**Kick-off: shielded Cat6A RJ45 keystone jack**

Installers of office and data-centre cabling want a screened jack that they can wire on site without a special tool. It ends a fixed four-pair cable in a patch panel or wall plate and takes standard patch cords. We expect to sell 500,000 a year.

**It must fit**
- Plugs: IEC 60603-7-51, Cat6A to 500 MHz, screened all round.
- Panel: keystone opening 14.8 mm wide and 19.0 to 19.6 mm high, in 1.5 to 1.6 mm sheet; visible face 14.5 x 16 mm. Jacks go in from behind, 18.5 mm apart, 24 to a rack row.
- Cable: 6 to 8 mm over the jacket, straight from behind; solid copper of 22 to 24 AWG, 1.0 to 1.5 mm over the insulation.

**Targets**
- No longer than 40 mm with the cable fitted, and no heavier than 25 g.
- Wired with cutters and bare hands, with no more than 100 N of hand force. A wrongly wired jack can be rewired.
- Holds 77 N of pull on a locked plug and 50 N on the cable; takes 20 N as a plug is pushed home.
- Comes out of the panel with a finger force under 20 N, without moving its neighbours.
- 750 matings; 100 W of Power over Ethernet at 57 V, 0.75 A a contact.
- Dry rooms. Plastics that touch live metal are UL 94 V-0.
- Factory cost: 2.50 euros or less.

We are a connector maker. The tool budget is tight, so every tool must earn its place, and the assembly line has no screwdriving station.

The designer's answer:

## What the brief turns into

Sizes run back from the port's face (y) and up from the nose's underside (z), in mm.

- **Wiring.** I allow 30 N to push one wire into its terminal, to be tested. Eight wires take 240 N, against 100 N by hand, so the jack needs a lever.
- **Pitch.** 18.5 between jacks rules out one row of eight terminals across the jack: at 2.8 pitch and 2.2 wide it measures 7 × 2.8 + 2.2 = 21.8. Two rows of four it is.
- **Screen.** Metal must run unbroken from the cable's braid to the plug's shell.

## Getting 240 N out of a hand

| Way to seat the wires | Result |
|---|---|
| Push a cap straight on | 240 N: fails |
| Drive the cap with the rear nut | One screw would have to seat wires and clamp cable at once |
| One hinged cover | Pushes the cap 5.5 off the axis and tips it |
| Two hinged covers, squeezed together | Nearly balanced: the push centres 1.55 above the wires' middle, and the cap's tongues must take the rest; chosen |

Each cover turns on pins at y = 15.3, 7.3 from the axis. Shoulders inside it push on the cap's back, 5.5 from the axis. The last 35 degrees of swing drive the cap about 2.7 forward. At 30 degrees open the push has an arm of about 6.6, and the hand, on the middle of the collar, one of 13.5: 120 × 6.6 / 13.5 = 59 N. With friction I expect 70 N.

Each pin takes 60 N from the cap on 1.8 × 0.83 of housing wall, or 40 MPa, and is bent with 60 × 0.62 × 32 / (π × 1.8³) = 65 MPa; the zinc yields above 200.

## A shell that is also the screen

Folded sheet would need a moulded body inside to carry hook, hinges and thread. Die-cast zinc forms them in one with the walls. The covers' sides and roofs are 0.8 thick; doubled, they would add about 730 mm² × 0.8 × 0.0067 g/mm³ = 4 g and use up the mass allowance.

The cost aim decides the covers' shape: both come from one die. Their half collars close into one threaded neck, and a two-start thread (pitch 1.3, lead 2.6) lets identical halves match.

The screen runs from braid to collars, covers, housing, two spring fingers and the plug's shell. Catches in the covers' ears press 0.05 into the floors of the housing's grooves to keep contact.

## Holding the cable without adding length

A sleeve screws over the collars, locks the covers shut and drives a collet into their mouth. The collet's eight claws bend onto the jacket and pinch the folded-back braid against the collars. A clamp wholly behind the collars would bring the jack to about 38.7 on a thick cable. With the claws inside, it is 35, and about 36.5 on the thickest cable.

## Port, contacts and board

The port is 11.9 x 6.8. Eight contacts at 1.02 pitch bend back over the plug, and their tails alternate between z = 11.3 and 13.2 to reduce crosstalk. Each is about 20 mm of strip, 0.35 x 0.5 at its narrowest: some 16 milliohms, or 9 mW at 0.75 A. I expect 1.0 to 1.4 N on the plug's blades.

The board stands across the axis at y = 10.2 to 11.0, so contacts enter from one side and terminals from the other. Its copper, not drawn here, is to carry plates that oppose the plug's crosstalk.

## Terminals for three wire gauges

The blade is 0.4 thick with a 0.32 slot. Its tines are 0.94 wide at the root, and the wire lies about 3.45 from there. They reach yield at 680 × 0.4 × 0.94² / (6 × 3.45) = 11.6 N, so even 24 AWG is pressed with about 11 N. The price is that thick wire sets them slightly.

## Snapping into the panel

A fixed hook takes the opening's lower edge; a spring latch takes the upper. In an opening of 19.0 the teeth sink 1.5. On an arm 1.0 thick and 8.85 long that strains it by 1.5 × 1.0 × 1.5 / 8.85² = 2.9%. Cast zinc yields near 0.3%, so the latch is a separate acetal piece. It bends with about 13 N.

## Pieces and how they are made

| Piece | Material | Process, and what it asks |
|---|---|---|
| Housing | Zinc, nickel plated | Die casting; cores front and rear, two slides, 0.5° draft |
| Cover (2) | Zinc, nickel plated | Die casting, open at the seam; shut-offs lean 3° or more |
| Sleeve | Zinc, nickel plated | Die casting; slots let the die form the inside thread |
| Panel latch | Acetal | Moulding; even arm |
| Contact carrier | PBT-GF30 V-0 | Moulding; slots open along the pull |
| Terminal block | PC V-0 | Moulding; tough enough for snap arms |
| Wire cap | PBT-GF30 V-0 | Moulding; the core's blades form the wire slots |
| Cable collet | PA6 | Moulding; claws and slits open along the pull |
| Contacts (8, two shapes) | Phosphor bronze, gold on nickel | Progressive stamping; inside radius three times the thickness |
| IDC terminal (8) | Phosphor bronze, tinned | Progressive stamping; slot 0.8 of the thickness |
| Shield finger (2) | Stainless 301 | Progressive stamping from 0.1 strip |
| Board | FR4, 0.8 | Four layers; plated holes |

At 500,000 a year I expect casting, moulding and strip tools to pay; the costing must show it. The bare boards are bought in. There are no screws.

## Order on the line

1. Press the terminals into the board and solder them from its bare front.
2. Push the contacts into the carrier, put their tails through the board and solder them from the back.
3. Slide the latch and shield fingers into the housing, then the soldered insert.
4. Snap in the terminal block and add the wire cap.
5. Hang both covers, then stake pips under their pins and studs behind the latch.
6. Put the collet in the sleeve and screw it on.

## Against the brief

| Target | Verdict |
|---|---|
| Cat6A to 500 MHz | **Missed by estimate**: near-end crosstalk is 1 to 3 dB short on most pair combinations. Return loss has only 1 to 2 dB in hand and far-end crosstalk less than 1, so neither is shown yet. The board's plates must be trimmed, then all three tested |
| Screened all round | Metal path drawn from braid to plug; its transfer impedance is to be measured |
| Port and face | Face met: 14.5 x 16. Port 11.9 x 6.8, to be checked with the standard's plug gauges |
| Panel 1.5 to 1.6, opening 19.0 to 19.6 | Met: gap 1.7; teeth overlap 0.9 or more; nose 14.67 wide in 14.8 |
| 18.5 pitch | Met: 16.6 wide; the 1.9 between jacks lets one out past its neighbours |
| 40 long | Met: 35, about 36.5 on the thickest cable |
| 25 g | 21 g estimated; to be weighed |
| Cable and wire range | Bore 8.6, wire slots 1.6 with nibs 0.9 apart; grip at both ends to be tested |
| Hand force 100 N, no special tool | 59 N worked, 70 N expected; to be tested |
| Rewiring | Possible with the same or thicker wire; thinner wire is then pressed with only about 7 N. Prising the covers open by hand, at some 45 N, is to be tested |
| Plug pull 77 N | Met: 77 / (2 × 1.6 × 1.3) = 19 MPa of shear in the catch's shoulders and 6 × 38.5 × 1.12 / (1.3 × 1.6²) = 78 MPa in bending, well under the zinc's yield; the ribs carry it to the panel's back |
| Cable pull 50 N | Collet expected to hold 65 N; to be tested in a panel, since about half the pull reaches the latch |
| Plug push 20 N | About 11 MPa on the block's catches; the panel latch's share, some 8 N, is to be tested |
| Release under 20 N | About 13 N worked, pressed at the teeth in front of the panel; nearer the latch's root it takes more; to be tested |
| 750 matings | To be tested; gold on the contacts serves it |
| 100 W, 57 V, 0.75 A | 9 mW a contact; the board's warming and the insulation between contacts and to the screen are to be tested |
| Dry rooms, V-0 | Met: nothing is sealed; carrier, block, cap and the FR4 board are V-0 grades |
| 2.50 euros | Not costed, which must be done before tools are ordered; one die for both covers and the absence of screws serve it |

**Still open before release, and one limit.** The board's plates must be trimmed on samples before the jack is sold as Cat6A; if that isn't enough, the contacts ahead of them must get shorter. A plug with the highest blades, forced upward, brings the contacts to yield; they need a strip of higher yield strength, such as beryllium copper, and their force must be worked out again. About 100 N on a cover against its 95-degree open stop may start to bend the housing, whose wall must get thicker there. In an opening of 20, outside the brief, the latch holds only weakly.

design.py (build123d, millimetres) builds the pieces and their assembly, and ends with product, the parts list, where each made piece names the folder of its shop programs. Its other words: bodies: what moves as one, the first standing still; joins: how the copies of a body hold; joints: a tree, each at 0 in the pose drawn; after: joints that move first; holds_by: the pair that keeps a setting, or hand, or load; flexible: thin and springy; stops: copies that meet at the end of a range; order: each copy with the way it comes from, and how far; show: about six seconds of the product at work; stands: false if it is held, hung or bolted down; mounted: what a wall, door or bench holds; set: formed after fitting; comes_out: pulls right out; bends: pressed aside as the other moves; part_of: the larger machine; limbs: a latch, tab or flap that bends as part of its piece; yearly: how many are made in a year; spec: the ratings, loads, sizes and flows of such a product; lead: screwed in along its way; tools: tool points with their payload.

FILE: design.py
"""Shielded Cat6A RJ45 keystone jack, tool-free, with a screw sleeve.

x runs across, y from the face toward the cable, z up from the underside of the nose
(for covers, collet and sleeve: from the cable's axis).
"""
from math import asin, atan, degrees, pi, radians, tan

from build123d import *

DRAFT, PLAY, FIT, EDGE_R = 0.5, 0.05, 0.1, 0.25
SHUT_OFF = 3  # degrees that faces lean where the halves of a mould or die shut on each other
SLOPE, SHUT_SLOPE = tan(radians(DRAFT)), tan(radians(SHUT_OFF))

# Keystone nose, for an opening of 14.8 x 19.3 in a panel of 1.5 to 1.6
FACE_W, FACE_H, FACE_R = 14.5, 16, 0.7
PANEL_BACK, PANEL_T = 9.5, 1.5
PANEL_FRONT = PANEL_BACK - PANEL_T - 2 * FIT
HOOK_W, HOOK_L, HOOK_H, HOOK_LAND = 8, 2.7, 2, 0.7  # deeper than the latch lets the jack rise
LABEL_W, LABEL_H, LABEL_Z, LABEL_DEPTH = 12.5, 3, 13.6, 0.2

# Port: RJ45 jack, IEC 60603-7-51
PORT_W, PORT_H, PORT_Z = 11.9, 6.8, 3.7
NOTCH_W, NOTCH_Z, SLOT_W = 6.3, 2.1, 4.06
SLOT_Z = 0.8  # leaves a floor that fills
CATCH_Y = 1.6
PLUG_DEPTH, PITCH, PLUG_NOSE_TOP = 6.1, 1.02, 6.8
BROW_T = 1  # the wall above the port; it leaves 0.55 of air between shield and contacts
LEDGE_H, LEDGE_LAND = 1, 0.25  # a ledge behind that wall, bevelled to leave the same air
PORT_TOP, PLUG_STOP = PORT_Z + PORT_H, CATCH_Y + PLUG_DEPTH

# Housing
BODY_L, BODY_H, OUTER_W = 17.7, 19.2, 16.6
GROOVE_W, GROOVE_H, GROOVE_Z = 12.7, 3.1, 7.1  # for the shield fingers
RIB_T, RIB_CRANK, RIB_BENDS, RIB_TOP = 1.5, 2.3, (3, 5.9, 9.5, 12.4), 15.8
WINDOW_L, WINDOW_H, WINDOW_Z = 0.9, 3.2, 7.7
LUG_Y, LIP_END, LIP_T, LIP_GAP, CHANNEL_W = 12.3, 16.4, 1, 9.8, 13
ROOM_Z, ROOM_TOP, ROOM_R = 1, 15.1, 0.4
SHELF_W, SHELF_END, FLAP_W, FLAP_END = 14.2, 21.5, 8.3, 24.2
STAKE_X, STAKE_D, STAKE_H = 3, 1.2, 0.5
GROWTH = PANEL_BACK * SLOPE
BODY_W, ROOM_W = FACE_W + 2 * GROWTH, GROOVE_W + 2 * PLUG_STOP * SLOPE
AXIS_Z, WINDOW_END = BODY_H / 2, PANEL_BACK + RIB_CRANK

# Panel latch
LATCH_TIP, LATCH_TIP_W, LATCH_RISE, LATCH_NOSE = 5.7, 7.4, 0.1, 0.1
LATCH_ROOT_T, LATCH_TIP_T, LATCH_BEND = 1, 1, 11.7
TOOTH_H, TOOTH_GAP, TOOTH_LAND = 1.3, 1.4, 0.4
RAIL_Y, RAIL_W = 13.4, 0.85
PAD_Y, PAD_L, PAD_W, PAD_Z = 7, 1, 4, 17.95

# Covers
EAR_Y, EAR_H, EAR_R, EAR_EASE = 14, 9.7, 0.7, 0.3
ROOF_Y, CREASE_Y, CREASE_R = 17.9, 20.6, 6
COVER_END, COVER_WALL, COVER_TAPER, CORNER_R = 25.8, 0.8, 0.9, 0.5
REAR_WALL = 1.3
GRIP_Y, GRIP_PITCH, GRIPS = 21.2, 1.1, 4
GRIP_L, GRIP_W, GRIP_H = 9, 0.5, 0.15
PIVOT_Y, PIVOT_RISE, PIVOT_D, PIVOT_L, COVER_SWING = 15.3, 7.3, 1.8, 1.4, 95
SEAT_X, SEAT_D, PIVOT_DROP = 6.4, 1.95, 2.7
PIP_AT, PIP_R, PIP_H = 0.9, 0.5, 0.3
DETENT_Y, DETENT_END, DETENT_H, DETENT_DEPTH = 16.55, 17.2, 1.5, 0.15
DETENT_CREST, DETENT_GRIP = 16.95, 0.05
SHOULDER_X, SHOULDER_T, SHOULDER_Z = 4.4, 1.1, 0.2
COLLAR_D, COLLAR_BORE, COLLAR_END, COLLAR_R = 10.4, 8.6, 31.8, 0.4
MOUTH_D, MOUTH_L = 9.5, 1
THREAD_Y, THREAD_PITCH, RIDGES = 27.1, 1.3, 4
THREAD_H, THREAD_ROOT, THREAD_CREST = 0.4, 0.6, 0.4
LEAD = 2 * THREAD_PITCH  # two starts, so that both half collars are alike
COVER_H, COVER_LEAN = EAR_H + COVER_WALL, COVER_TAPER / (COVER_END - CREASE_Y)

# Collet for cables of 5.8 to 8.4. The sleeve drives it into the collars' mouth, which bends its claws onto the jacket;
# the braid, folded back over the claws, is pinched against the collars all round
COLLET_D, COLLET_RING, CLAWS, CLAW_GAP = 10.3, 0.7, 8, 0.9
CLAW = [(4.9, 0), (4.6, 1), (4.55, 2), (4.2, 3.1), (3.35, 4), (3.1, 4)]  # radius, and length from the ring: root, neck, back, nose and tooth

# Sleeve
SLEEVE_D, SLEEVE_END, SLEEVE_TAPER, SLEEVE_TURN = 13.2, 35, 0.8, -32
SLEEVE_Y, SLEEVE_BORE, LAND_Z, FLANGE_Y = 26.5, 11.4, 3.1, 34.3
VENT_W, VENT_FROM, VENT_TO, VENT_R, VENTS = 0.7, 1.4, 4.5, 0.25, 5
FLUTE_W, FLUTE_DEPTH, FLUTE_SPREAD, FLUTE_MARGIN = 1.2, 0.1, 24, 1
VENT_Y = THREAD_Y + THREAD_PITCH + LEAD * SLEEVE_TURN / 360

# Board
BOARD_Y, BOARD_T = 10.2, 0.8  # clear of a plug's longest nose
BOARD_W, BOARD_H, BOARD_R = 12.7, 13.9, 0.5
DRILL, TAIL_OUT, TAIL_POINT, POINT_L = 0.75, 0.5, 0.3, 0.4
BOARD_BACK, BOARD_Z = BOARD_Y + BOARD_T, (ROOM_Z + ROOM_TOP) / 2

# Contacts, 1.0 to 1.4 N each on blades that stand 5.89 to 6.15 high, and their carrier
CONTACT_T, CONTACT_W, CONTACT_R, CONTACT_ANGLE = 0.35, 0.5, 1.05, 22
KNEE_Y, KNEE_Z, LOW_Z, HIGH_Z = 1.75, 11.35, 11.3, 13.2
LOW_BACK = [(7.2, LOW_Z), (2.7, 14.3), (1.25, 11.55)]  # corners from tail to knee; low and high tails stand apart, against crosstalk
HIGH_BACK = [(7.2, HIGH_Z), (KNEE_Y, 13.95), (KNEE_Y, KNEE_Z)]
SPRING_W, NECK_Y = 0.65, 3.6  # wider above the plug, where the strip bends most
SPUR_Y, SPUR_L, SPUR_H, TAIL_GRIP = 8.4, 0.6, 0.05, 0.03
COMB_T, COMB_SLOT_W, COMB_LIFT, COMB_RAMP = 0.9, 0.6, 1.5, 0.5
PRELOAD = 3.5  # degrees that the knee is bent further than it sits
CARRIER_WALL, LEAD_IN = 1, 0.25
HOOD_T, CHEEK_X, BOSS_END = 0.95, 4.6, 9.3
GATE_ROOM = 0.6  # under the carrier's feet, for the vestige of its gate
TIP_Y = PLUG_STOP + COMB_T
CONTACT_X = [(n - 3.5) * PITCH for n in range(8)]
CONTACT_HOLES = [(x, HIGH_Z if n % 2 else LOW_Z) for n, x in enumerate(CONTACT_X)]

# IDC terminals for 22 to 24 AWG, IEC 60352-4; their tines taper from the slot's root, and are stiff enough to bare the thinnest wire
IDC_T, IDC_W, IDC_L, IDC_R = 0.4, 2.2, 9.1, 0.1
IDC_TIP_W = 1.8
IDC_TAIL = 0.7  # its corners bite into the hole, so that the blade stands while it is soldered
IDC_SLOT, IDC_SLOT_L = 0.32, 5.2
IDC_MOUTH = [(1.3, 0), (0.65, 0.45), (IDC_SLOT, 0.95)]  # width and depth: blunt for the insulation, slim for the copper
IDC_X, IDC_PITCH = 4.4, 2.8
IDC_Z = [BOARD_Z + (n - 1.5) * IDC_PITCH for n in range(4)]
IDC_HOLES = [(side * IDC_X, z) for side in (-1, 1) for z in IDC_Z]

# Terminal block and wire cap, for wires of 0.95 to 1.55 over the insulation
BLOCK_END, BLOCK_PLATE, BLOCK_WALL = 16.8, 1, 1.05
ARM_H, SLIT = 3.5, 1  # at the arm's root
BARB, BARB_H, BARB_LAND, BARB_PLAY = 0.4, 2.9, 0.15, 0.15
CAP_W, CAP_END, CAP_RELIEF, CAP_BEVEL = 11.8, 21.6, 1.2, 30
PASSAGE_W, PASSAGE_H = 6.2, 10.6
WIRE_SLOT, WIRE_DEPTH, NIB_GAP, NIB_T = 1.6, 2.2, 0.9, 0.4
POCKET_T, POCKET_W, POCKET_END = 0.8, 2.45, 20.3
TONGUE_L, LOWER_TONGUE_W, UPPER_TONGUE_W = 4.8, 5.5, 4.5
PLATE_Y, BLOCK_INSIDE = BLOCK_END - BLOCK_PLATE, ROOM_W - FIT - 2 * BLOCK_WALL
PASSAGE_Z, PASSAGE_TOP = BOARD_Z - PASSAGE_H / 2, BOARD_Z + PASSAGE_H / 2
TONGUES = [(LOWER_TONGUE_W, ROOM_Z, PASSAGE_Z), (UPPER_TONGUE_W, PASSAGE_TOP, ROOM_TOP)]
PUSH_RISE = ROOM_TOP - AXIS_Z  # the covers push on edges this far above and below the axis, with equal levers

# Shield fingers, which press on the plug's shell
FINGER_T, FINGER_W, FINGER_R, FINGER_TIP, FINGER_CREST = 0.1, 2.8, 2, 0.2, (5.6, 3.3)
FINGER_HEEL, FINGER_HEAD, FINGER_ROOT = (6.2, TIP_Y - PLAY), 4.4, 7.5
FINGER_BARB_Y, FINGER_BARB_L, FINGER_BARB_W = 6.8, 1, 3.3
FINGER_PATH = [FINGER_HEEL, ((ROOM_W - FINGER_T) / 2, FINGER_ROOT), FINGER_CREST, ((GROOVE_W - FINGER_T) / 2, FINGER_TIP)]


def contact_z(y):
    return KNEE_Z - (y - KNEE_Y) * tan(radians(CONTACT_ANGLE))


def contact_path(back, start=BOARD_BACK + TAIL_OUT, end=TIP_Y):
    return [(start, back[0][1]), *back, (end, contact_z(end))]


def across(y):
    """The plane square to the axis at y, with x and z as its coordinates; it faces the front."""
    return Plane.XZ.offset(-y)


def both_sides(half):
    """An outline, from the points of its right half."""
    return [*half, *[(-x, y) for x, y in reversed(half)]]


def idc_outline():
    tail = -BOARD_T - TAIL_OUT
    return both_sides([(TAIL_POINT / 2, tail), (IDC_TAIL / 2, tail + POINT_L), (IDC_TAIL / 2, 0),
                       (IDC_W / 2, 0), (IDC_W / 2, IDC_L - IDC_SLOT_L), (IDC_TIP_W / 2, IDC_L),
                       *[(width / 2, IDC_L - depth) for width, depth in IDC_MOUTH], (IDC_SLOT / 2, IDC_L - IDC_SLOT_L)])


def bar(width, z0, z1, y0, y1, taper=0, r=0, x=0):
    """A bar along the axis, with these sizes at y0, that narrows by taper toward y1."""
    with BuildPart() as p:
        with BuildSketch(across(y0)), Locations((x, (z0 + z1) / 2)):
            RectangleRounded(width, z1 - z0, r) if r else Rectangle(width, z1 - z0)
        extrude(amount=y0 - y1)
        if taper:
            draft(p.faces().filter_by(Axis.Y, reverse=True), across(y0), taper if y1 < y0 else -taper)
    return p.part


def prism(points, width, x=0):
    """A side outline (y, z), drawn out across the jack."""
    with BuildPart() as p:
        with BuildSketch(Plane.YZ.offset(x)):
            Polygon(*points, align=None)
        extrude(amount=width / 2, both=True)
    return p.part


def strip(plane, path, thickness, radius, width):
    """Spring strip, bent along its middle line."""
    with BuildPart() as p:
        with BuildSketch(plane):
            with BuildLine():
                FilletPolyline(*path, radius=radius + thickness / 2)
            trace(line_width=thickness)
        extrude(amount=width / 2, both=True)
    return p.part


def housing_room():
    """The port, with the stepped notch for the plug's latch, and the room behind it."""
    grown = CATCH_Y * SLOPE
    with BuildPart() as p:
        # Room for the contacts; under their knees a ledge carries the port's roof as far in as the catch
        add(bar(PORT_W + 2 * BROW_T * SLOPE, GROOVE_Z, ROOM_TOP - (PLUG_STOP - BROW_T) * SLOPE, BROW_T, PLUG_STOP, -DRAFT, ROOM_R))
        ledge = [(BROW_T, PORT_TOP), (CATCH_Y, PORT_TOP), (CATCH_Y, PORT_TOP + LEDGE_LAND), (BROW_T, PORT_TOP + LEDGE_H)]
        add(prism(ledge, FACE_W), mode=Mode.SUBTRACT)
        # Port, notch, grooves and rear room
        add(bar(PORT_W, PORT_Z, PORT_TOP, 0, PLUG_STOP, -DRAFT))
        add(bar(NOTCH_W, NOTCH_Z, GROOVE_Z, 0, CATCH_Y, -DRAFT))
        add(bar(SLOT_W, SLOT_Z, GROOVE_Z, 0, CATCH_Y, -DRAFT))
        add(bar(NOTCH_W + 2 * grown, SLOT_Z - grown, GROOVE_Z, CATCH_Y, BODY_L, -DRAFT))
        add(bar(GROOVE_W, GROOVE_Z - GROOVE_H / 2, GROOVE_Z + GROOVE_H / 2, 0, PLUG_STOP, -DRAFT))
        add(bar(ROOM_W, ROOM_Z, ROOM_TOP, PLUG_STOP, BODY_L, -DRAFT, ROOM_R))
    return p.part


def latch_seat():
    """The room before the lugs, between them, under their lips and behind them. Beside the rails, a wall backs the pivots' seats."""
    floor, fall = FACE_H + LUG_Y * SLOPE, (LIP_END - LUG_Y) * SLOPE
    with BuildPart() as p:
        add(bar(CHANNEL_W, floor, BODY_H + 1, LUG_Y, PANEL_BACK, -DRAFT))
        add(bar(LIP_GAP, floor, BODY_H + 1, LUG_Y, BODY_L, -DRAFT))
        add(bar(LIP_GAP + 2 * RAIL_W + FIT, floor, BODY_H - LIP_T, LUG_Y, BODY_L, -DRAFT))
        add(bar(CHANNEL_W + FIT, floor - fall, BODY_H + 1, LIP_END, BODY_L, -DRAFT))
    return p.part


def pivot_seats(staked):
    """The covers' pins rise into their seats, the upper ones out of a slot from the rear, and pips are staked under them.
    The push on the wires thus bears on solid wall"""
    upper, lower = AXIS_Z + PIVOT_RISE, AXIS_Z - PIVOT_RISE
    with BuildPart() as p:
        with BuildSketch(*[Plane.YZ.offset(side * BODY_W / 2) for side in (1, -1)]):
            with Locations(*[(PIVOT_Y, z - PIVOT_DROP / 2) for z in (upper, lower)]):
                SlotCenterToCenter(PIVOT_DROP, SEAT_D, rotation=90)
            with Locations((PIVOT_Y, upper - PIVOT_DROP)):
                Rectangle(BODY_L - PIVOT_Y, SEAT_D, align=(Align.MIN, Align.CENTER))
            if staked:
                with Locations(*[(PIVOT_Y + edge * (SEAT_D / 2 + PIP_R - PIP_H), z - PIP_AT) for edge in (1, -1) for z in (upper, lower)]):
                    Circle(PIP_R, mode=Mode.SUBTRACT)
        extrude(amount=BODY_W / 2 - SEAT_X, both=True)
    return p.part


def make_housing(staked=True):
    roof, fall = FACE_H + GROWTH, (BODY_L - PANEL_BACK) * SLOPE
    with BuildPart() as p:
        add(bar(FACE_W, 0, FACE_H, 0, PANEL_BACK, -DRAFT, FACE_R))
        fillet(p.faces().sort_by(Axis.Y)[0].edges(), EDGE_R)
        # Rear part, which rises to the lugs
        lug_end = BODY_H - (BODY_L - LUG_Y) * SLOPE
        add(prism([(PANEL_BACK, -GROWTH), (BODY_L, fall - GROWTH), (BODY_L, lug_end), (LUG_Y, BODY_H), (PANEL_BACK, roof)], BODY_W))
        # Cranked ribs, which bear on the back of the panel
        front = list(zip([PANEL_BACK] * 2 + [WINDOW_END] * 2 + [PANEL_BACK] * 2, [-GROWTH, *RIB_BENDS, RIB_TOP]))
        with BuildPart() as rib:
            add(prism(front + [(y + RIB_T, z) for y, z in reversed(front)], (OUTER_W - BODY_W) / 2, (OUTER_W + BODY_W) / 4))
            fillet(rib.edges().filter_by(Axis.X).filter_by(lambda e: e.center().Y > PANEL_BACK + PLAY), CORNER_R)
            mirror(about=Plane.YZ)
        # Fixed hook
        add(prism([(PANEL_FRONT - HOOK_L, 0), (PANEL_FRONT - HOOK_LAND, -HOOK_H), (PANEL_FRONT, -HOOK_H), (PANEL_FRONT, 0)], HOOK_W))
        add([housing_room(), latch_seat(), pivot_seats(staked)], mode=Mode.SUBTRACT)
        # Shelf, which guides the wire cap and closes the shield from the latch to the cover's rear wall
        with BuildPart():
            add(bar(SHELF_W, ROOM_TOP + FIT, FACE_H, BODY_L, FLAP_END, DRAFT))
            for side in (1, -1):
                add(bar(SHELF_W - FLAP_W, ROOM_TOP, BODY_H, SHELF_END, COVER_END, -DRAFT, x=side * SHELF_W / 2), mode=Mode.SUBTRACT)
        # Studs, staked up from it, shut the latch in
        if staked:
            with Locations(*[(side * STAKE_X, BODY_L + PLAY + STAKE_D / 2, FACE_H) for side in (1, -1)]):
                Cylinder(STAKE_D / 2, 2 * STAKE_H)
        # Grooves for the covers' catches
        for side in (1, -1):
            add(bar(2 * DETENT_DEPTH, AXIS_Z - PIVOT_DROP - FIT, AXIS_Z + PIVOT_DROP, DETENT_Y, DETENT_END, x=side * BODY_W / 2), mode=Mode.SUBTRACT)
        # Label field
        add(bar(LABEL_W, LABEL_Z - LABEL_H / 2, LABEL_Z + LABEL_H / 2, 0, LABEL_DEPTH, 10), mode=Mode.SUBTRACT)
        # Windows for the terminal block's catches
        add(bar(OUTER_W, WINDOW_Z - WINDOW_H / 2, WINDOW_Z + WINDOW_H / 2, WINDOW_END - WINDOW_L, WINDOW_END), mode=Mode.SUBTRACT)
    return p.part


def make_panel_latch():
    top, root, floor, arm_w = BODY_H, LIP_END + PLAY, FACE_H + FIT, LIP_GAP - 2 * FIT
    tip, crest = top + LATCH_RISE - LATCH_TIP_T, top + TOOTH_H
    with BuildPart() as p:
        # Spring arm, with two teeth that catch the panel's face
        add(prism([(LATCH_TIP, tip), (root, top - LATCH_ROOT_T), (root, top), (LATCH_TIP, top + LATCH_RISE)], arm_w))
        for side in (1, -1):
            add(bar((arm_w - TOOTH_GAP) / 2, top, crest, LATCH_TIP, PANEL_FRONT, x=side * (arm_w + TOOTH_GAP) / 4))
        # Lead-in, which starts below the edge of the panel's opening
        add(prism([(LATCH_TIP, tip + LATCH_NOSE), (PANEL_FRONT - TOOTH_LAND, crest), (LATCH_TIP, crest)], arm_w), mode=Mode.SUBTRACT)
        with BuildSketch():
            Polygon(*both_sides([(LATCH_TIP_W / 2, LATCH_TIP), (arm_w / 2, LUG_Y), (arm_w / 2, root)]), align=None)
        extrude(amount=crest, mode=Mode.INTERSECT)
        fillet(p.edges().group_by(Axis.Z)[-1].group_by(Axis.Y)[0], CORNER_R)
        # Pad, which meets the housing before the arm is overbent
        add(bar(PAD_W, PAD_Z, tip + FIT, PAD_Y, PAD_Y + PAD_L))
        # Head behind the lugs, and rails under their lips
        add(bar(CHANNEL_W, floor, top, root, BODY_L))
        for side in (1, -1):
            add(bar(RAIL_W, floor, top - LIP_T, RAIL_Y, root, x=side * (LIP_GAP + RAIL_W) / 2))
    return p.part


def cover_body(wall=0, rear_wall=0):
    """The cover's drafted outside, or the room inside it; sides and roof lean in behind a soft crease."""
    half, high, front, end = OUTER_W / 2 - wall, COVER_H - wall, EAR_Y - wall, COVER_END - rear_wall
    with BuildPart() as p:
        with BuildSketch() as plan:
            Polygon(*both_sides([(half, front), (half, CREASE_Y), (half - COVER_LEAN * (end - CREASE_Y), end)]), align=None)
            fillet(plan.vertices().group_by(Axis.Y)[1], CREASE_R)
            fillet(plan.vertices().group_by(Axis.Y)[-1], CORNER_R)
        extrude(amount=high + 1)
        draft(p.faces().filter_by(Axis.Z, reverse=True), Plane.XY, DRAFT)
        with BuildSketch(Plane.YZ) as side:
            Polygon((front, 0), (end, 0), (end, high - COVER_LEAN * (end - CREASE_Y)), (CREASE_Y, high), (front, high), align=None)
            fillet(side.vertices().group_by(Axis.X)[1], CREASE_R)
        extrude(amount=OUTER_W, both=True, mode=Mode.INTERSECT)
        roof = p.faces().filter_by(lambda face: face.normal_at().Z > 0.9)
        fillet([edge for edge in roof.edges() if abs(edge.center().X) > 1 or edge.center().Y > end - 1], EDGE_R)
    return p.part


def cover_room():
    with BuildPart() as p:
        add(cover_body(COVER_WALL, REAR_WALL))
        # Shoulders that drive the wire cap home, clear of the side walls so that these can spring
        face = CAP_END + PLAY + PUSH_RISE * SLOPE
        with BuildSketch(Plane.XY.offset(SHOULDER_Z)):
            with Locations((SHOULDER_X, face)):
                Rectangle(SHOULDER_T, COVER_END - face, align=Align.MIN)
            mirror(about=Plane.YZ)
        extrude(amount=COVER_H, taper=-DRAFT, mode=Mode.SUBTRACT)
        # Between the ears the walls run straight up
        with BuildSketch(), Locations((0, ROOF_Y)):
            Rectangle(OUTER_W - 2 * COVER_WALL, ROOF_Y - EAR_Y + COVER_WALL, align=(Align.CENTER, Align.MAX))
        extrude(amount=COVER_H, taper=DRAFT)
        # Bore, with the mouth that closes the collet
        with BuildSketch():
            Polygon((0, CAP_END), (COLLAR_BORE / 2, CAP_END), (COLLAR_BORE / 2, COLLAR_END - MOUTH_L), (MOUTH_D / 2, COLLAR_END), (0, COLLAR_END), align=None)
        revolve(axis=Axis.Y)
        # The ears' corners are eased, to swing past the other cover
        add(prism([(EAR_Y, 0), (PIVOT_Y, 0), (EAR_Y, EAR_EASE)], OUTER_W))
    return p.part

def over_pins():
    """The side outline of the room between the ears that the die's upper half forms; it leans where the halves shut"""
    front, rear = PIVOT_Y - PIVOT_D / 2, PIVOT_Y + PIVOT_D / 2
    return [(0, 0), (EAR_Y - FIT, 0), (EAR_Y, EAR_EASE), (front, PIVOT_RISE), (rear, PIVOT_RISE),
            *[(y + rise * SHUT_SLOPE, DETENT_H) for y, rise in ((rear, PIVOT_RISE - DETENT_H), (ROOF_Y, DETENT_H - EAR_H))],
            (ROOF_Y, EAR_H), (ROOF_Y, COVER_H), (0, COVER_H)]


def thread_ridge():
    """Half a turn of the collar's thread, flatted at the seam so that it leaves the die."""
    root = COLLAR_D / 2
    with BuildPart() as p:
        with BuildLine():
            Helix(LEAD, LEAD / 2, root, center=(0, 0, -LEAD / 4))
        with BuildSketch(Plane.XZ), Locations((root, -LEAD / 4)):
            Polygon((-0.1, -THREAD_ROOT / 2), (THREAD_H, -THREAD_CREST / 2), (THREAD_H, THREAD_CREST / 2), (-0.1, THREAD_ROOT / 2), align=None)
        sweep(is_frenet=True)
        Box(COLLAR_D - THREAD_H, 2 * COLLAR_D, 2 * LEAD, mode=Mode.INTERSECT)
    return Rot(90, 0, 0) * p.part


def make_cover():
    """The upper and the lower cover are alike."""
    with BuildPart() as p:
        add(cover_body())
        add(bar(OUTER_W, EAR_H, COVER_H + 1, EAR_Y, ROOF_Y), mode=Mode.SUBTRACT)
        fillet(p.edges().filter_by(Axis.X).filter_by_position(Axis.Z, EAR_H - PLAY, EAR_H + PLAY).sort_by(Axis.Y)[0], EAR_R)
        fillet(p.edges().filter_by(lambda e: abs(e.center().X) > BODY_W / 2 and e.center().Y < ROOF_Y - 1 and e.center().Z > 1), EDGE_R)
        fillet(p.edges().filter_by(Axis.X).filter_by_position(Axis.Y, ROOF_Y - PLAY, ROOF_Y + PLAY).sort_by(Axis.Z)[-1], EDGE_R - PLAY)
        # Grip ribs
        with BuildSketch(Plane((0, CREASE_Y, COVER_H)).rotated((-degrees(atan(COVER_LEAN)), 0, 0))):
            with Locations(*[(0, GRIP_Y - CREASE_Y + n * GRIP_PITCH) for n in range(GRIPS)]):
                SlotOverall(GRIP_L, GRIP_W)
        extrude(amount=GRIP_H, taper=25)
        # Half collar, with its thread
        with BuildSketch() as collar:
            root, foot = COVER_END - FIT, SLEEVE_D / 2
            Polygon((0, root - FIT), (foot, root - FIT), (foot, root), (COLLAR_D / 2, root), (COLLAR_D / 2, COLLAR_END), (0, COLLAR_END), align=None)
            fillet(collar.vertices().sort_by_distance((COLLAR_D / 2, root))[0], COLLAR_R)
        revolve(axis=-Axis.Y, revolution_arc=180)
        with Locations(*[(0, THREAD_Y + n * THREAD_PITCH, 0) for n in range(RIDGES)]):
            add(thread_ridge())
        split(bisect_by=across(COLLAR_END))
        add(cover_room(), mode=Mode.SUBTRACT)
        # Over pins and catches, the ears' inside is drafted toward the die's upper half
        with BuildPart(mode=Mode.SUBTRACT) as relief:
            add(prism(over_pins(), OUTER_W - 2 * (COVER_WALL + DETENT_H * SLOPE)))
            draft(relief.faces().filter_by(Axis.X), Plane.XY.offset(DETENT_H), -DRAFT)
        # Pivot pins
        with BuildSketch(*[Plane.YZ.offset(side * (SEAT_X + FIT + PIVOT_L / 2)) for side in (1, -1)]), Locations((PIVOT_Y, PIVOT_RISE)):
            Circle(PIVOT_D / 2)
        extrude(amount=PIVOT_L / 2, both=True)
        # Catches, which click into the housing's grooves and stay pressed on their floors to earth the cover
        with BuildSketch():
            wall, crest = OUTER_W / 2 - COVER_WALL + FIT, BODY_W / 2 - DETENT_DEPTH - DETENT_GRIP
            Polygon((wall, DETENT_Y), (BODY_W / 2, DETENT_Y), (crest, DETENT_CREST), (BODY_W / 2, DETENT_END), (wall, DETENT_END), align=None)
            mirror(about=Plane.YZ)
        extrude(amount=DETENT_H)
    return p.part


def make_cable_collet():
    """Its claws as moulded; a thick cable spreads them"""
    root = FLANGE_Y - COLLET_RING
    with BuildPart() as p:
        with BuildSketch():
            ring = [(COLLAR_BORE / 2, root), (COLLAR_BORE / 2, FLANGE_Y), (COLLET_D / 2, FLANGE_Y), (COLLET_D / 2, root)]
            Polygon(*ring, *[(r, root - length) for r, length in CLAW], align=None)
        revolve(axis=Axis.Y)
        with BuildSketch(across(root)), PolarLocations(COLLAR_BORE / 2, CLAWS):
            Rectangle(COLLAR_BORE / 2, CLAW_GAP)
        extrude(amount=CLAW[-1][1], taper=-DRAFT, mode=Mode.SUBTRACT)
    return p.part


def sleeve_slabs(first, count, width, floor=0, inset=0):
    """Slabs that follow the thread, in two rows above the axis and two below; their ends are round, or square and inset."""
    middle = (VENT_FROM + VENT_TO) / 2
    rise = LEAD * asin(2 * middle / COLLAR_D) / (2 * pi * middle)
    inner, outer = VENT_FROM + inset, VENT_TO - inset
    outline = [(x, rise * x + edge * width / 2) for x, edge in ((inner, -1), (outer, -1), (outer, 1), (inner, 1))]
    with BuildPart() as p:
        with BuildSketch(Plane.XY.offset(floor)) as slabs:
            with Locations(*[(0, first + n * THREAD_PITCH) for n in range(count)]):
                for side in (1, -1):
                    Polygon(*[(side * x, side * y) for x, y in outline], align=None)
            if not inset:
                fillet(slabs.vertices(), VENT_R)
        extrude(amount=SLEEVE_D)
        add(p.part.rotate(Axis.Y, 180))
    return p.part


def sleeve_bore():
    """The bore, less four lands that the slots cut into thread segments, and the hole in the flange that pushes the collet"""
    length = FLANGE_Y - SLEEVE_Y
    with BuildPart() as p:
        with BuildSketch(across(FLANGE_Y)):
            Circle(SLEEVE_BORE / 2)
        extrude(amount=length, taper=-DRAFT)
        add(sleeve_slabs(VENT_Y - THREAD_PITCH + (VENT_W + length) / 2, 1, length, LAND_Z, VENT_R + PLAY), mode=Mode.SUBTRACT)
        with BuildSketch():
            crest, hole = COLLAR_D / 2 + PLAY, COLLAR_BORE / 2
            Polygon((0, SLEEVE_Y), (crest + length * SLOPE, SLEEVE_Y), (crest, FLANGE_Y), (hole, FLANGE_Y), (hole, SLEEVE_END), (0, SLEEVE_END), align=None)
        revolve(axis=Axis.Y)
    return p.part


def make_sleeve():
    rear = SLEEVE_D / 2 - (SLEEVE_END - SLEEVE_Y) * tan(radians(SLEEVE_TAPER))
    with BuildPart() as p:
        with BuildSketch() as section:
            Polygon((0, SLEEVE_Y), (SLEEVE_D / 2, SLEEVE_Y), (rear, SLEEVE_END), (0, SLEEVE_END), align=None)
            fillet(section.vertices().sort_by(Axis.X)[-2], EDGE_R)
        revolve(axis=Axis.Y)
        add(sleeve_bore(), mode=Mode.SUBTRACT)
        add(sleeve_slabs(VENT_Y, VENTS, VENT_W), mode=Mode.SUBTRACT)
        # Flutes for the fingers
        with BuildSketch(across(SLEEVE_Y + FLUTE_MARGIN)):
            for angle in (90, -FLUTE_SPREAD, 0, FLUTE_SPREAD):
                with PolarLocations(rear - FLUTE_DEPTH, 2, angle):
                    Polygon((0, -FLUTE_W / 2), (FLUTE_W, -FLUTE_W), (FLUTE_W, FLUTE_W), (0, FLUTE_W / 2), align=None)
        extrude(amount=SLEEVE_Y + 2 * FLUTE_MARGIN - SLEEVE_END, mode=Mode.SUBTRACT)
    return p.part


def make_contact(back):
    with BuildPart() as p:
        (end, tail_z), *_ = contact_path(back)
        add(strip(Plane.YZ, contact_path(back, end - POINT_L), CONTACT_T, CONTACT_R, CONTACT_W))
        add(strip(Plane.YZ, contact_path(back, PLUG_STOP, NECK_Y), CONTACT_T, CONTACT_R, SPRING_W))
        # Pointed tail, and barbs that bite into the carrier
        with BuildSketch(Plane.XY.offset(tail_z)):
            Polygon(*both_sides([(CONTACT_W / 2, end - POINT_L), (TAIL_POINT / 2, end)]), align=None)
            Polygon(*both_sides([(CONTACT_W / 2 + SPUR_H, SPUR_Y), (CONTACT_W / 2, SPUR_Y + SPUR_L)]), align=None)
        extrude(amount=CONTACT_T / 2, both=True)
    return p.part


def make_contact_carrier():
    low, top, inside = ROOM_Z + GATE_ROOM, ROOM_TOP - PLAY, BOARD_W - 2 * CARRIER_WALL
    with BuildPart() as p:
        # Comb wall, which stops the plug and clears its nose; a boss holds the tails, and rims carry the board
        add(bar(BOARD_W, low, top, PLUG_STOP, BOARD_Y, r=ROOM_R))
        add(bar(inside, low, top - HOOD_T, BOSS_END, BOARD_Y), mode=Mode.SUBTRACT)
        add(bar(inside, low, PORT_TOP, TIP_Y, BOSS_END), mode=Mode.SUBTRACT)
        add(bar(NOTCH_W, low, PLUG_NOSE_TOP, PLUG_STOP, BOARD_Y), mode=Mode.SUBTRACT)
        # Ramps, which pass under the shield fingers' heels and back them
        with BuildSketch(Plane.XY.offset(GROOVE_Z)):
            x, y = FINGER_HEEL
            Polygon((x - FIT - LEAD_IN, PLUG_STOP), (BOARD_W, PLUG_STOP), (BOARD_W, y + PLAY), (x - FIT, y + PLAY), align=None)
            mirror(about=Plane.YZ)
        extrude(amount=FINGER_HEAD / 2 + LEAD_IN, both=True, mode=Mode.SUBTRACT)
        # Hood over the contacts; its cheeks guide the plug
        add(bar(PORT_W, PORT_TOP, top, PLUG_STOP, BROW_T + PLAY, DRAFT, ROOM_R))
        add(bar(2 * CHEEK_X, PORT_Z, top - HOOD_T, PLUG_STOP, BROW_T, -DRAFT, ROOM_R), mode=Mode.SUBTRACT)
        # Bevels, which clear the housing's ledge and lead the plug in
        add(prism([(BROW_T, PORT_TOP), (CATCH_Y + LEDGE_LAND + FIT, PORT_TOP), (BROW_T, PORT_TOP + LEDGE_H + 2 * FIT)], BOARD_W), mode=Mode.SUBTRACT)
        # Comb slots, whose ramps lift the tips onto their seats, and funnelled holes for the tails
        seat = contact_z(TIP_Y) - CONTACT_T / 2
        slot = [(PLUG_STOP, seat - COMB_RAMP), (TIP_Y - LEAD_IN, seat), (TIP_Y, seat), *[(y, contact_z(y) + COMB_LIFT) for y in (TIP_Y, PLUG_STOP)]]
        add([prism(slot, COMB_SLOT_W, x) for x in CONTACT_X], mode=Mode.SUBTRACT)
        half = (CONTACT_T - TAIL_GRIP) / 2
        hole = both_sides([(half + LEAD_IN, PLUG_STOP), (half, PLUG_STOP + 2 * LEAD_IN), (half, BOSS_END)])
        add([prism([(y, z + dz) for dz, y in hole], CONTACT_W, x) for x, z in CONTACT_HOLES], mode=Mode.SUBTRACT)
    return p.part


def make_board():
    """Lies flat; its x and y are the jack's x and z."""
    with BuildPart() as p:
        with BuildSketch():
            with Locations((0, BOARD_Z)):
                RectangleRounded(BOARD_W, BOARD_H, BOARD_R)
            with Locations(*CONTACT_HOLES, *IDC_HOLES):
                Circle(DRILL / 2, mode=Mode.SUBTRACT)
        extrude(amount=BOARD_T)
    return p.part


def make_idc_terminal():
    """Lies flat, its shoulder at the origin; the bevelled mouth of its slot cuts the insulation."""
    with BuildPart() as p:
        with BuildSketch() as blade:
            Polygon(*idc_outline(), align=None)
            fillet(blade.vertices(), IDC_R)
        extrude(amount=IDC_T)
    return p.part


def blade_funnels(y, width):
    """A lead-in along each row of blades, in the face at y."""
    with BuildPart() as p:
        with BuildSketch(Plane.XY.offset(BOARD_Z)), Locations((IDC_X, y), (-IDC_X, y)):
            Polygon(*both_sides([(width / 2 + LEAD_IN, 0), (width / 2, LEAD_IN)]), align=None)
        extrude(amount=IDC_Z[-1] - BOARD_Z + IDC_W / 2 + FIT, both=True)
    return p.part


def arm_slits():
    """The slits that free a tapered spring arm in each of the block's walls; their edges lean for the mould's shut-offs."""
    return [bar(ROOM_W - FIT, z, z + SLIT, PLATE_Y, BOARD_BACK, -SHUT_OFF) for z in (WINDOW_Z - ARM_H / 2 - SLIT, WINDOW_Z + ARM_H / 2)]


def block_room():
    """The room between the block's walls."""
    with BuildPart() as p:
        add(bar(BLOCK_INSIDE, 0, FACE_H, PLATE_Y, BOARD_BACK, -DRAFT))
        fillet(p.edges().group_by(Axis.Y)[-1].sort_by(Axis.X)[::3], EDGE_R)
    return p.part


def make_terminal_block():
    width, low, top = ROOM_W - FIT, ROOM_Z + PLAY, ROOM_TOP - PLAY
    with BuildPart() as p:
        # Plate that braces the terminals, on two walls that hold the board by its edges
        add(bar(width, low, top, BOARD_BACK, BLOCK_END, DRAFT, ROOM_R))
        add([block_room(), *arm_slits()], mode=Mode.SUBTRACT)
        with BuildSketch(across(BLOCK_END)), Locations(*IDC_HOLES):
            Rectangle(IDC_T + 2 * FIT, IDC_W + 2 * FIT)
        extrude(amount=BLOCK_PLATE, mode=Mode.SUBTRACT)
        add(blade_funnels(PLATE_Y, IDC_T + 2 * FIT), mode=Mode.SUBTRACT)
        # Notches for the wire cap's tongues
        for tongue_w, z0, z1 in TONGUES:
            add(bar(tongue_w + 2 * FIT, z0 - FIT, z1 + FIT, BOARD_BACK, BLOCK_END), mode=Mode.SUBTRACT)
        # Catches
        with BuildSketch(Plane.XY.offset(WINDOW_Z)):
            root, heel = width / 2 - PLAY, WINDOW_END - BARB_PLAY
            Polygon((root, BOARD_BACK), (root + PLAY + BARB, heel - BARB_LAND), (root + PLAY + BARB, heel), (root, heel), align=None)
            mirror(about=Plane.YZ)
        extrude(amount=BARB_H / 2, both=True)
    return p.part


def wire_slots():
    """Eight slots, each crossed by the pocket for its terminal, and ending in flared nibs that pinch the wire."""
    with BuildPart() as p:
        with BuildSketch(Plane.YZ), Locations(*[(BLOCK_END, z) for z in IDC_Z]):
            SlotOverall(2 * WIRE_DEPTH, WIRE_SLOT)
        extrude(amount=CAP_W / 2 - NIB_T, both=True)
        with BuildSketch(Plane.YZ), Locations(*[(BLOCK_END, z) for z in IDC_Z]):
            SlotOverall(2 * (WIRE_DEPTH - FIT), NIB_GAP)
            Polygon((0, PLAY - WIRE_SLOT / 2), (WIRE_DEPTH / 2, 0), (0, WIRE_SLOT / 2 - PLAY), align=None)
        extrude(amount=CAP_W / 2, both=True)
        add(bar(PASSAGE_W, PASSAGE_Z, PASSAGE_TOP, BLOCK_END - WIRE_DEPTH, CAP_END), mode=Mode.SUBTRACT)
        for x, z in IDC_HOLES:
            add(bar(POCKET_T, z - POCKET_W / 2, z + POCKET_W / 2, BLOCK_END, POCKET_END, DRAFT, x=x))
        add(blade_funnels(BLOCK_END, POCKET_T - FIT))
    return p.part


def make_wire_cap():
    relief, edge = CAP_END - CAP_RELIEF, AXIS_Z - PUSH_RISE
    with BuildPart() as p:
        # Tongues, which enter housing and block before the blades meet the cap, and fit one way round only
        for width, z0, z1 in TONGUES:
            add(bar(width, z0, z1, BLOCK_END, BLOCK_END - TONGUE_L, DRAFT))
        chamfer(p.edges().group_by(Axis.Y)[0], 2 * LEAD_IN)
        add(bar(CAP_W, ROOM_Z, ROOM_TOP, BLOCK_END, CAP_END, DRAFT, CORNER_R))
        # Bevel up to the edge that the lower cover pushes on
        add(prism([(CAP_END - (edge - ROOM_Z) * tan(radians(CAP_BEVEL)), ROOM_Z), (CAP_END, ROOM_Z), (CAP_END, edge)], CAP_W), mode=Mode.SUBTRACT)
        # Passage for the pairs, which opens onto all eight slots
        add(bar(PASSAGE_W, PASSAGE_Z, PASSAGE_TOP, BLOCK_END, CAP_END, -DRAFT, EDGE_R), mode=Mode.SUBTRACT)
        add(bar(PASSAGE_W + 2 * (relief - BLOCK_END) * SLOPE, 0, FACE_H, relief, CAP_END, -DRAFT), mode=Mode.SUBTRACT)
        add(wire_slots(), mode=Mode.SUBTRACT)
    return p.part


def make_shield_finger():
    with BuildPart() as p:
        add(strip(Plane.XY, FINGER_PATH, FINGER_T, FINGER_R, FINGER_HEAD))
        with BuildSketch(Plane.YZ):
            with Locations((BOARD_Y, 0)):
                SlotOverall(2 * (BOARD_Y - FINGER_TIP), FINGER_W)
                Rectangle(2 * (BOARD_Y - PLUG_STOP - PLAY), FINGER_HEAD)
            # Barbs that bite into the groove's sides
            barbs = both_sides([(FINGER_W / 2, FINGER_BARB_Y - FINGER_BARB_L), (FINGER_BARB_W / 2, FINGER_BARB_Y)])
            Polygon(*[(y, z) for z, y in reversed(barbs)], align=None)
        extrude(amount=ROOM_W, mode=Mode.INTERSECT)
    return p.part


if __name__ == "__main__":
    body, axis = Pos(0, 0, HOOK_H), Pos(0, 0, HOOK_H + AXIS_Z)
    finger, terminal, cover = make_shield_finger(), make_idc_terminal(), make_cover()
    low_contact, high_contact = make_contact(LOW_BACK), make_contact(HIGH_BACK)
    assembly = Compound(children=[
        body * make_housing(),  # Housing-1
        body * make_panel_latch(),  # Panel latch-1
        *[body * Pos(0, 0, GROOVE_Z) * Rot(0, a, 0) * finger for a in (0, 180)],  # Shield finger
        body * make_contact_carrier(),  # Contact carrier-1
        *[body * Pos(x, 0, 0) * low_contact for x in CONTACT_X[0::2]],  # Low contact
        *[body * Pos(x, 0, 0) * high_contact for x in CONTACT_X[1::2]],  # High contact
        body * Pos(0, BOARD_BACK, 0) * Rot(90, 0, 0) * make_board(),  # Board-1
        *[body * Pos(x - IDC_T / 2, BOARD_BACK, z) * Rot(0, 90, 0) * terminal for x, z in IDC_HOLES],  # IDC terminal
        body * make_terminal_block(),  # Terminal block-1
        body * make_wire_cap(),  # Wire cap-1
        axis * cover,  # Upper cover-1
        axis * Rot(0, 180, 0) * cover,  # Lower cover-1
        axis * make_cable_collet(),  # Cable collet-1
        axis * Rot(0, SLEEVE_TURN, 0) * make_sleeve(),  # Sleeve-1
    ])

CONTACTS = [f"{row} contact-{n}" for row in ("Low", "High") for n in range(1, 5)]
TERMINALS = [f"IDC terminal-{n}" for n in range(1, 9)]
CENTRE = [0, 0, HOOK_H + AXIS_Z]
UPPER, LOWER = ([0, PIVOT_Y, HOOK_H + AXIS_Z + side * PIVOT_RISE] for side in (1, -1))
TIGHT, UNSCREWED, CAP_OUT, REAR = -95, 3 * 360, 10, [0, 1, 0]

product = {
    "name": "Shielded Cat6A RJ45 keystone jack",
    "yearly": 500000,
    "pieces": {
        # The castings are ZP5, with a copper strike under the nickel
        "Housing": {"folder": "housing", "material": "zinc", "finish": "nickel", "set": True},
        "Upper cover": {"folder": "cover", "material": "zinc", "finish": "nickel"},
        "Lower cover": {"folder": "cover", "material": "zinc", "finish": "nickel"},
        "Sleeve": {"folder": "sleeve", "material": "zinc", "finish": "nickel"},
        "Panel latch": {"folder": "panel_latch", "material": "acetal (POM)", "finish": "white plastic"},
        "Contact carrier": {"folder": "contact_carrier", "material": "PBT-GF30 V0", "finish": "black plastic"},
        "Terminal block": {"folder": "terminal_block", "material": "PC V0", "finish": "light grey plastic"},
        "Wire cap": {"folder": "wire_cap", "material": "PBT-GF30 V0", "finish": "white plastic"},
        "Board": {"folder": "board", "material": "FR4", "finish": "black plastic"},
        # Contacts and terminals are C5210 in spring temper, which yields at 680 MPa or more
        "Low contact": {"folder": "low_contact", "material": "phosphor bronze", "finish": "gold", "flexible": True},
        "High contact": {"folder": "high_contact", "material": "phosphor bronze", "finish": "gold", "flexible": True},
        "IDC terminal": {"folder": "idc_terminal", "material": "phosphor bronze", "finish": "tin"},
        "Shield finger": {"folder": "shield_finger", "material": "stainless spring steel 301", "finish": "stainless steel", "flexible": True},
        "Cable collet": {"folder": "cable_collet", "material": "PA6", "finish": "black plastic", "flexible": True},
    },
    "bodies": {
        "jack": ["Housing-1"],
        "upper cover": ["Upper cover-1"],
        "lower cover": ["Lower cover-1"],
        "sleeve": ["Sleeve-1"],
        "collet": ["Cable collet-1"],
        "cap": ["Wire cap-1"],
    },

    "joins": [
        *[[copy, "Board-1", "solder"] for copy in CONTACTS + TERMINALS],
        *[[copy, "Contact carrier-1", "press"] for copy in CONTACTS],  # barbed
        ["Terminal block-1", "Housing-1", "snap"],
    ],
    "joints": [
        {"name": "sleeve", "type": "screw", "on": "jack", "moves": "sleeve", "at": CENTRE, "axis": REAR, "pitch": LEAD, "range": [TIGHT, UNSCREWED], "comes_out": True},
        # The sleeve turns on the collet's ring, so that the cable isn't twisted; on the cable, the two also slide apart
        {"name": "collet", "type": "hinge", "on": "sleeve", "moves": "collet", "at": [0, FLANGE_Y, HOOK_H + AXIS_Z], "axis": REAR},
        {"name": "upper", "type": "hinge", "on": "jack", "moves": "upper cover", "at": UPPER, "axis": [1, 0, 0], "range": [0, COVER_SWING],
         "after": {"sleeve": UNSCREWED}, "holds_by": ["Upper cover-1", "Housing-1"]},
        {"name": "lower", "type": "hinge", "on": "jack", "moves": "lower cover", "at": LOWER, "axis": [-1, 0, 0], "range": [0, COVER_SWING],
         "after": {"sleeve": UNSCREWED}, "holds_by": ["Lower cover-1", "Housing-1"]},
        # The covers' shoulders push the cap home, and a hand draws it off; the wires and cable aren't drawn
        {"name": "cap", "type": "slide", "on": "jack", "moves": "cap", "at": [0, BLOCK_END, HOOK_H + BOARD_Z], "axis": REAR, "range": [0, CAP_OUT],
         "after": {"sleeve": UNSCREWED, "upper": 60, "lower": 60}, "comes_out": True},
    ],
    "limbs": [{"name": "latch", "of": "Panel latch-1", "box": [[PLAY - LIP_GAP / 2, 0, (FACE_H + BODY_H) / 2], [LIP_GAP / 2 - PLAY, LIP_END, BODY_H + 2 * TOOTH_H]],
               "at": [0, LIP_END, BODY_H - LATCH_ROOT_T / 2], "axis": [1, 0, 0], "range": [0, LATCH_BEND]}],
    "stops": [
        {"joint": "upper", "at": COVER_SWING, "between": ["Upper cover-1", "Housing-1"]},
        {"joint": "lower", "at": COVER_SWING, "between": ["Lower cover-1", "Housing-1"]},
        {"joint": "latch", "at": LATCH_BEND, "between": ["latch", "Housing-1"]},
        {"joint": "cap", "at": 0, "between": ["Wire cap-1", "Terminal block-1"]},
        {"joint": "sleeve", "at": TIGHT, "between": ["Sleeve-1", "Upper cover-1"]},  # without a cable
    ],
    "bends": [["Cable collet-1", "Upper cover-1"], ["Cable collet-1", "Lower cover-1"]],
    "order": [
        {"put": ["Housing-1"]},
        {"put": ["Panel latch-1"], "from": REAR, "travel": 13},
        {"put": ["Shield finger-1", "Shield finger-2"], "from": REAR, "travel": 22},
        {"group": "insert", "steps": [
            # The terminals are soldered while the board's front is bare; the contacts then from its back, between the rows of blades
            {"put": ["Board-1"]},
            {"put": TERMINALS, "from": REAR, "travel": 3},
            {"group": "contacts", "steps": [{"put": ["Contact carrier-1"]}, {"put": CONTACTS, "from": [0, -1, 0], "travel": 11}]},
            {"put": ["@contacts"], "from": [0, -1, 0], "travel": 3},
        ]},
        {"put": ["@insert"], "from": REAR, "travel": 21},
        {"put": ["Terminal block-1"], "from": REAR, "travel": 11},
        {"put": ["Wire cap-1"], "from": REAR, "travel": CAP_OUT},
        {"put": ["Upper cover-1"], "path": [[0, 0, -PIVOT_DROP], [0, 8, 0]]},
        {"put": ["Lower cover-1"], "from": [0, 0, -1], "travel": 11},
        # The housing's pips and studs are staked here, with the covers swung open
        {"group": "gland", "steps": [{"put": ["Sleeve-1"]}, {"put": ["Cable collet-1"], "from": [0, -1, 0], "travel": 9}]},
        {"put": ["@gland"], "from": REAR, "travel": 3 * LEAD, "lead": LEAD, "at": CENTRE},
    ],
    "show": [
        {"move": {"sleeve": UNSCREWED, "collet": -UNSCREWED}, "seconds": 1.2},
        {"move": {"upper": 70, "lower": 70}, "seconds": 0.8},
        {"move": {"cap": CAP_OUT}, "seconds": 0.6},
        {"move": {"cap": 1.9}, "seconds": 0.5},
        {"move": {"upper": 30, "lower": 30}, "seconds": 0.4},
        {"move": {"cap": 0.6, "upper": 15, "lower": 15}, "seconds": 0.4},
        {"move": {"cap": 0, "upper": 0, "lower": 0}, "seconds": 0.4},
        {"move": {"sleeve": TIGHT, "collet": -TIGHT}, "seconds": 1.2},
        {"move": {"sleeve": 0, "collet": 0}, "seconds": 0.3},
        {"move": {"latch": LATCH_BEND}, "seconds": 0.4},
        {"move": {"latch": 0}, "seconds": 0.3},
    ],
    "stands": False,
    "mounted": ["Housing-1"],
    "part_of": "patch panel",
    "spec": {
        "mates": [["Housing-1", "RJ45 jack"], ["Housing-1", "keystone jack"]],
        "swap": {"pull": REAR, "grip": "Sleeve-1", "release": "latch", "tools": False},
        "amps": {"Low contact-1": 0.75, "High contact-1": 0.75, "IDC terminal-1": 0.75},
        "volts": 57,
        "watts": 100,  # Power over Ethernet, passed through on eight contacts; the jack itself loses under 0.1 W
        "ip": 20,
        "grams": 21,
        "loads": [
            {"on": "Housing-1", "newtons": 77, "way": [0, -1, 0], "at": [SLOT_W / 2, CATCH_Y, HOOK_H + NOTCH_Z]},  # pull on a latched plug
            {"on": "Contact carrier-1", "newtons": 20, "way": REAR},  # plug against its stop
            {"on": "IDC terminal-1", "newtons": 30, "way": [0, -1, 0]},  # each of the eight wires, as it goes in
            *[{"joint": joint, "newtons": 100} for joint in ("upper", "lower")],  # a full squeeze; 70 N at the collars seats the wires
        ],
    },
}
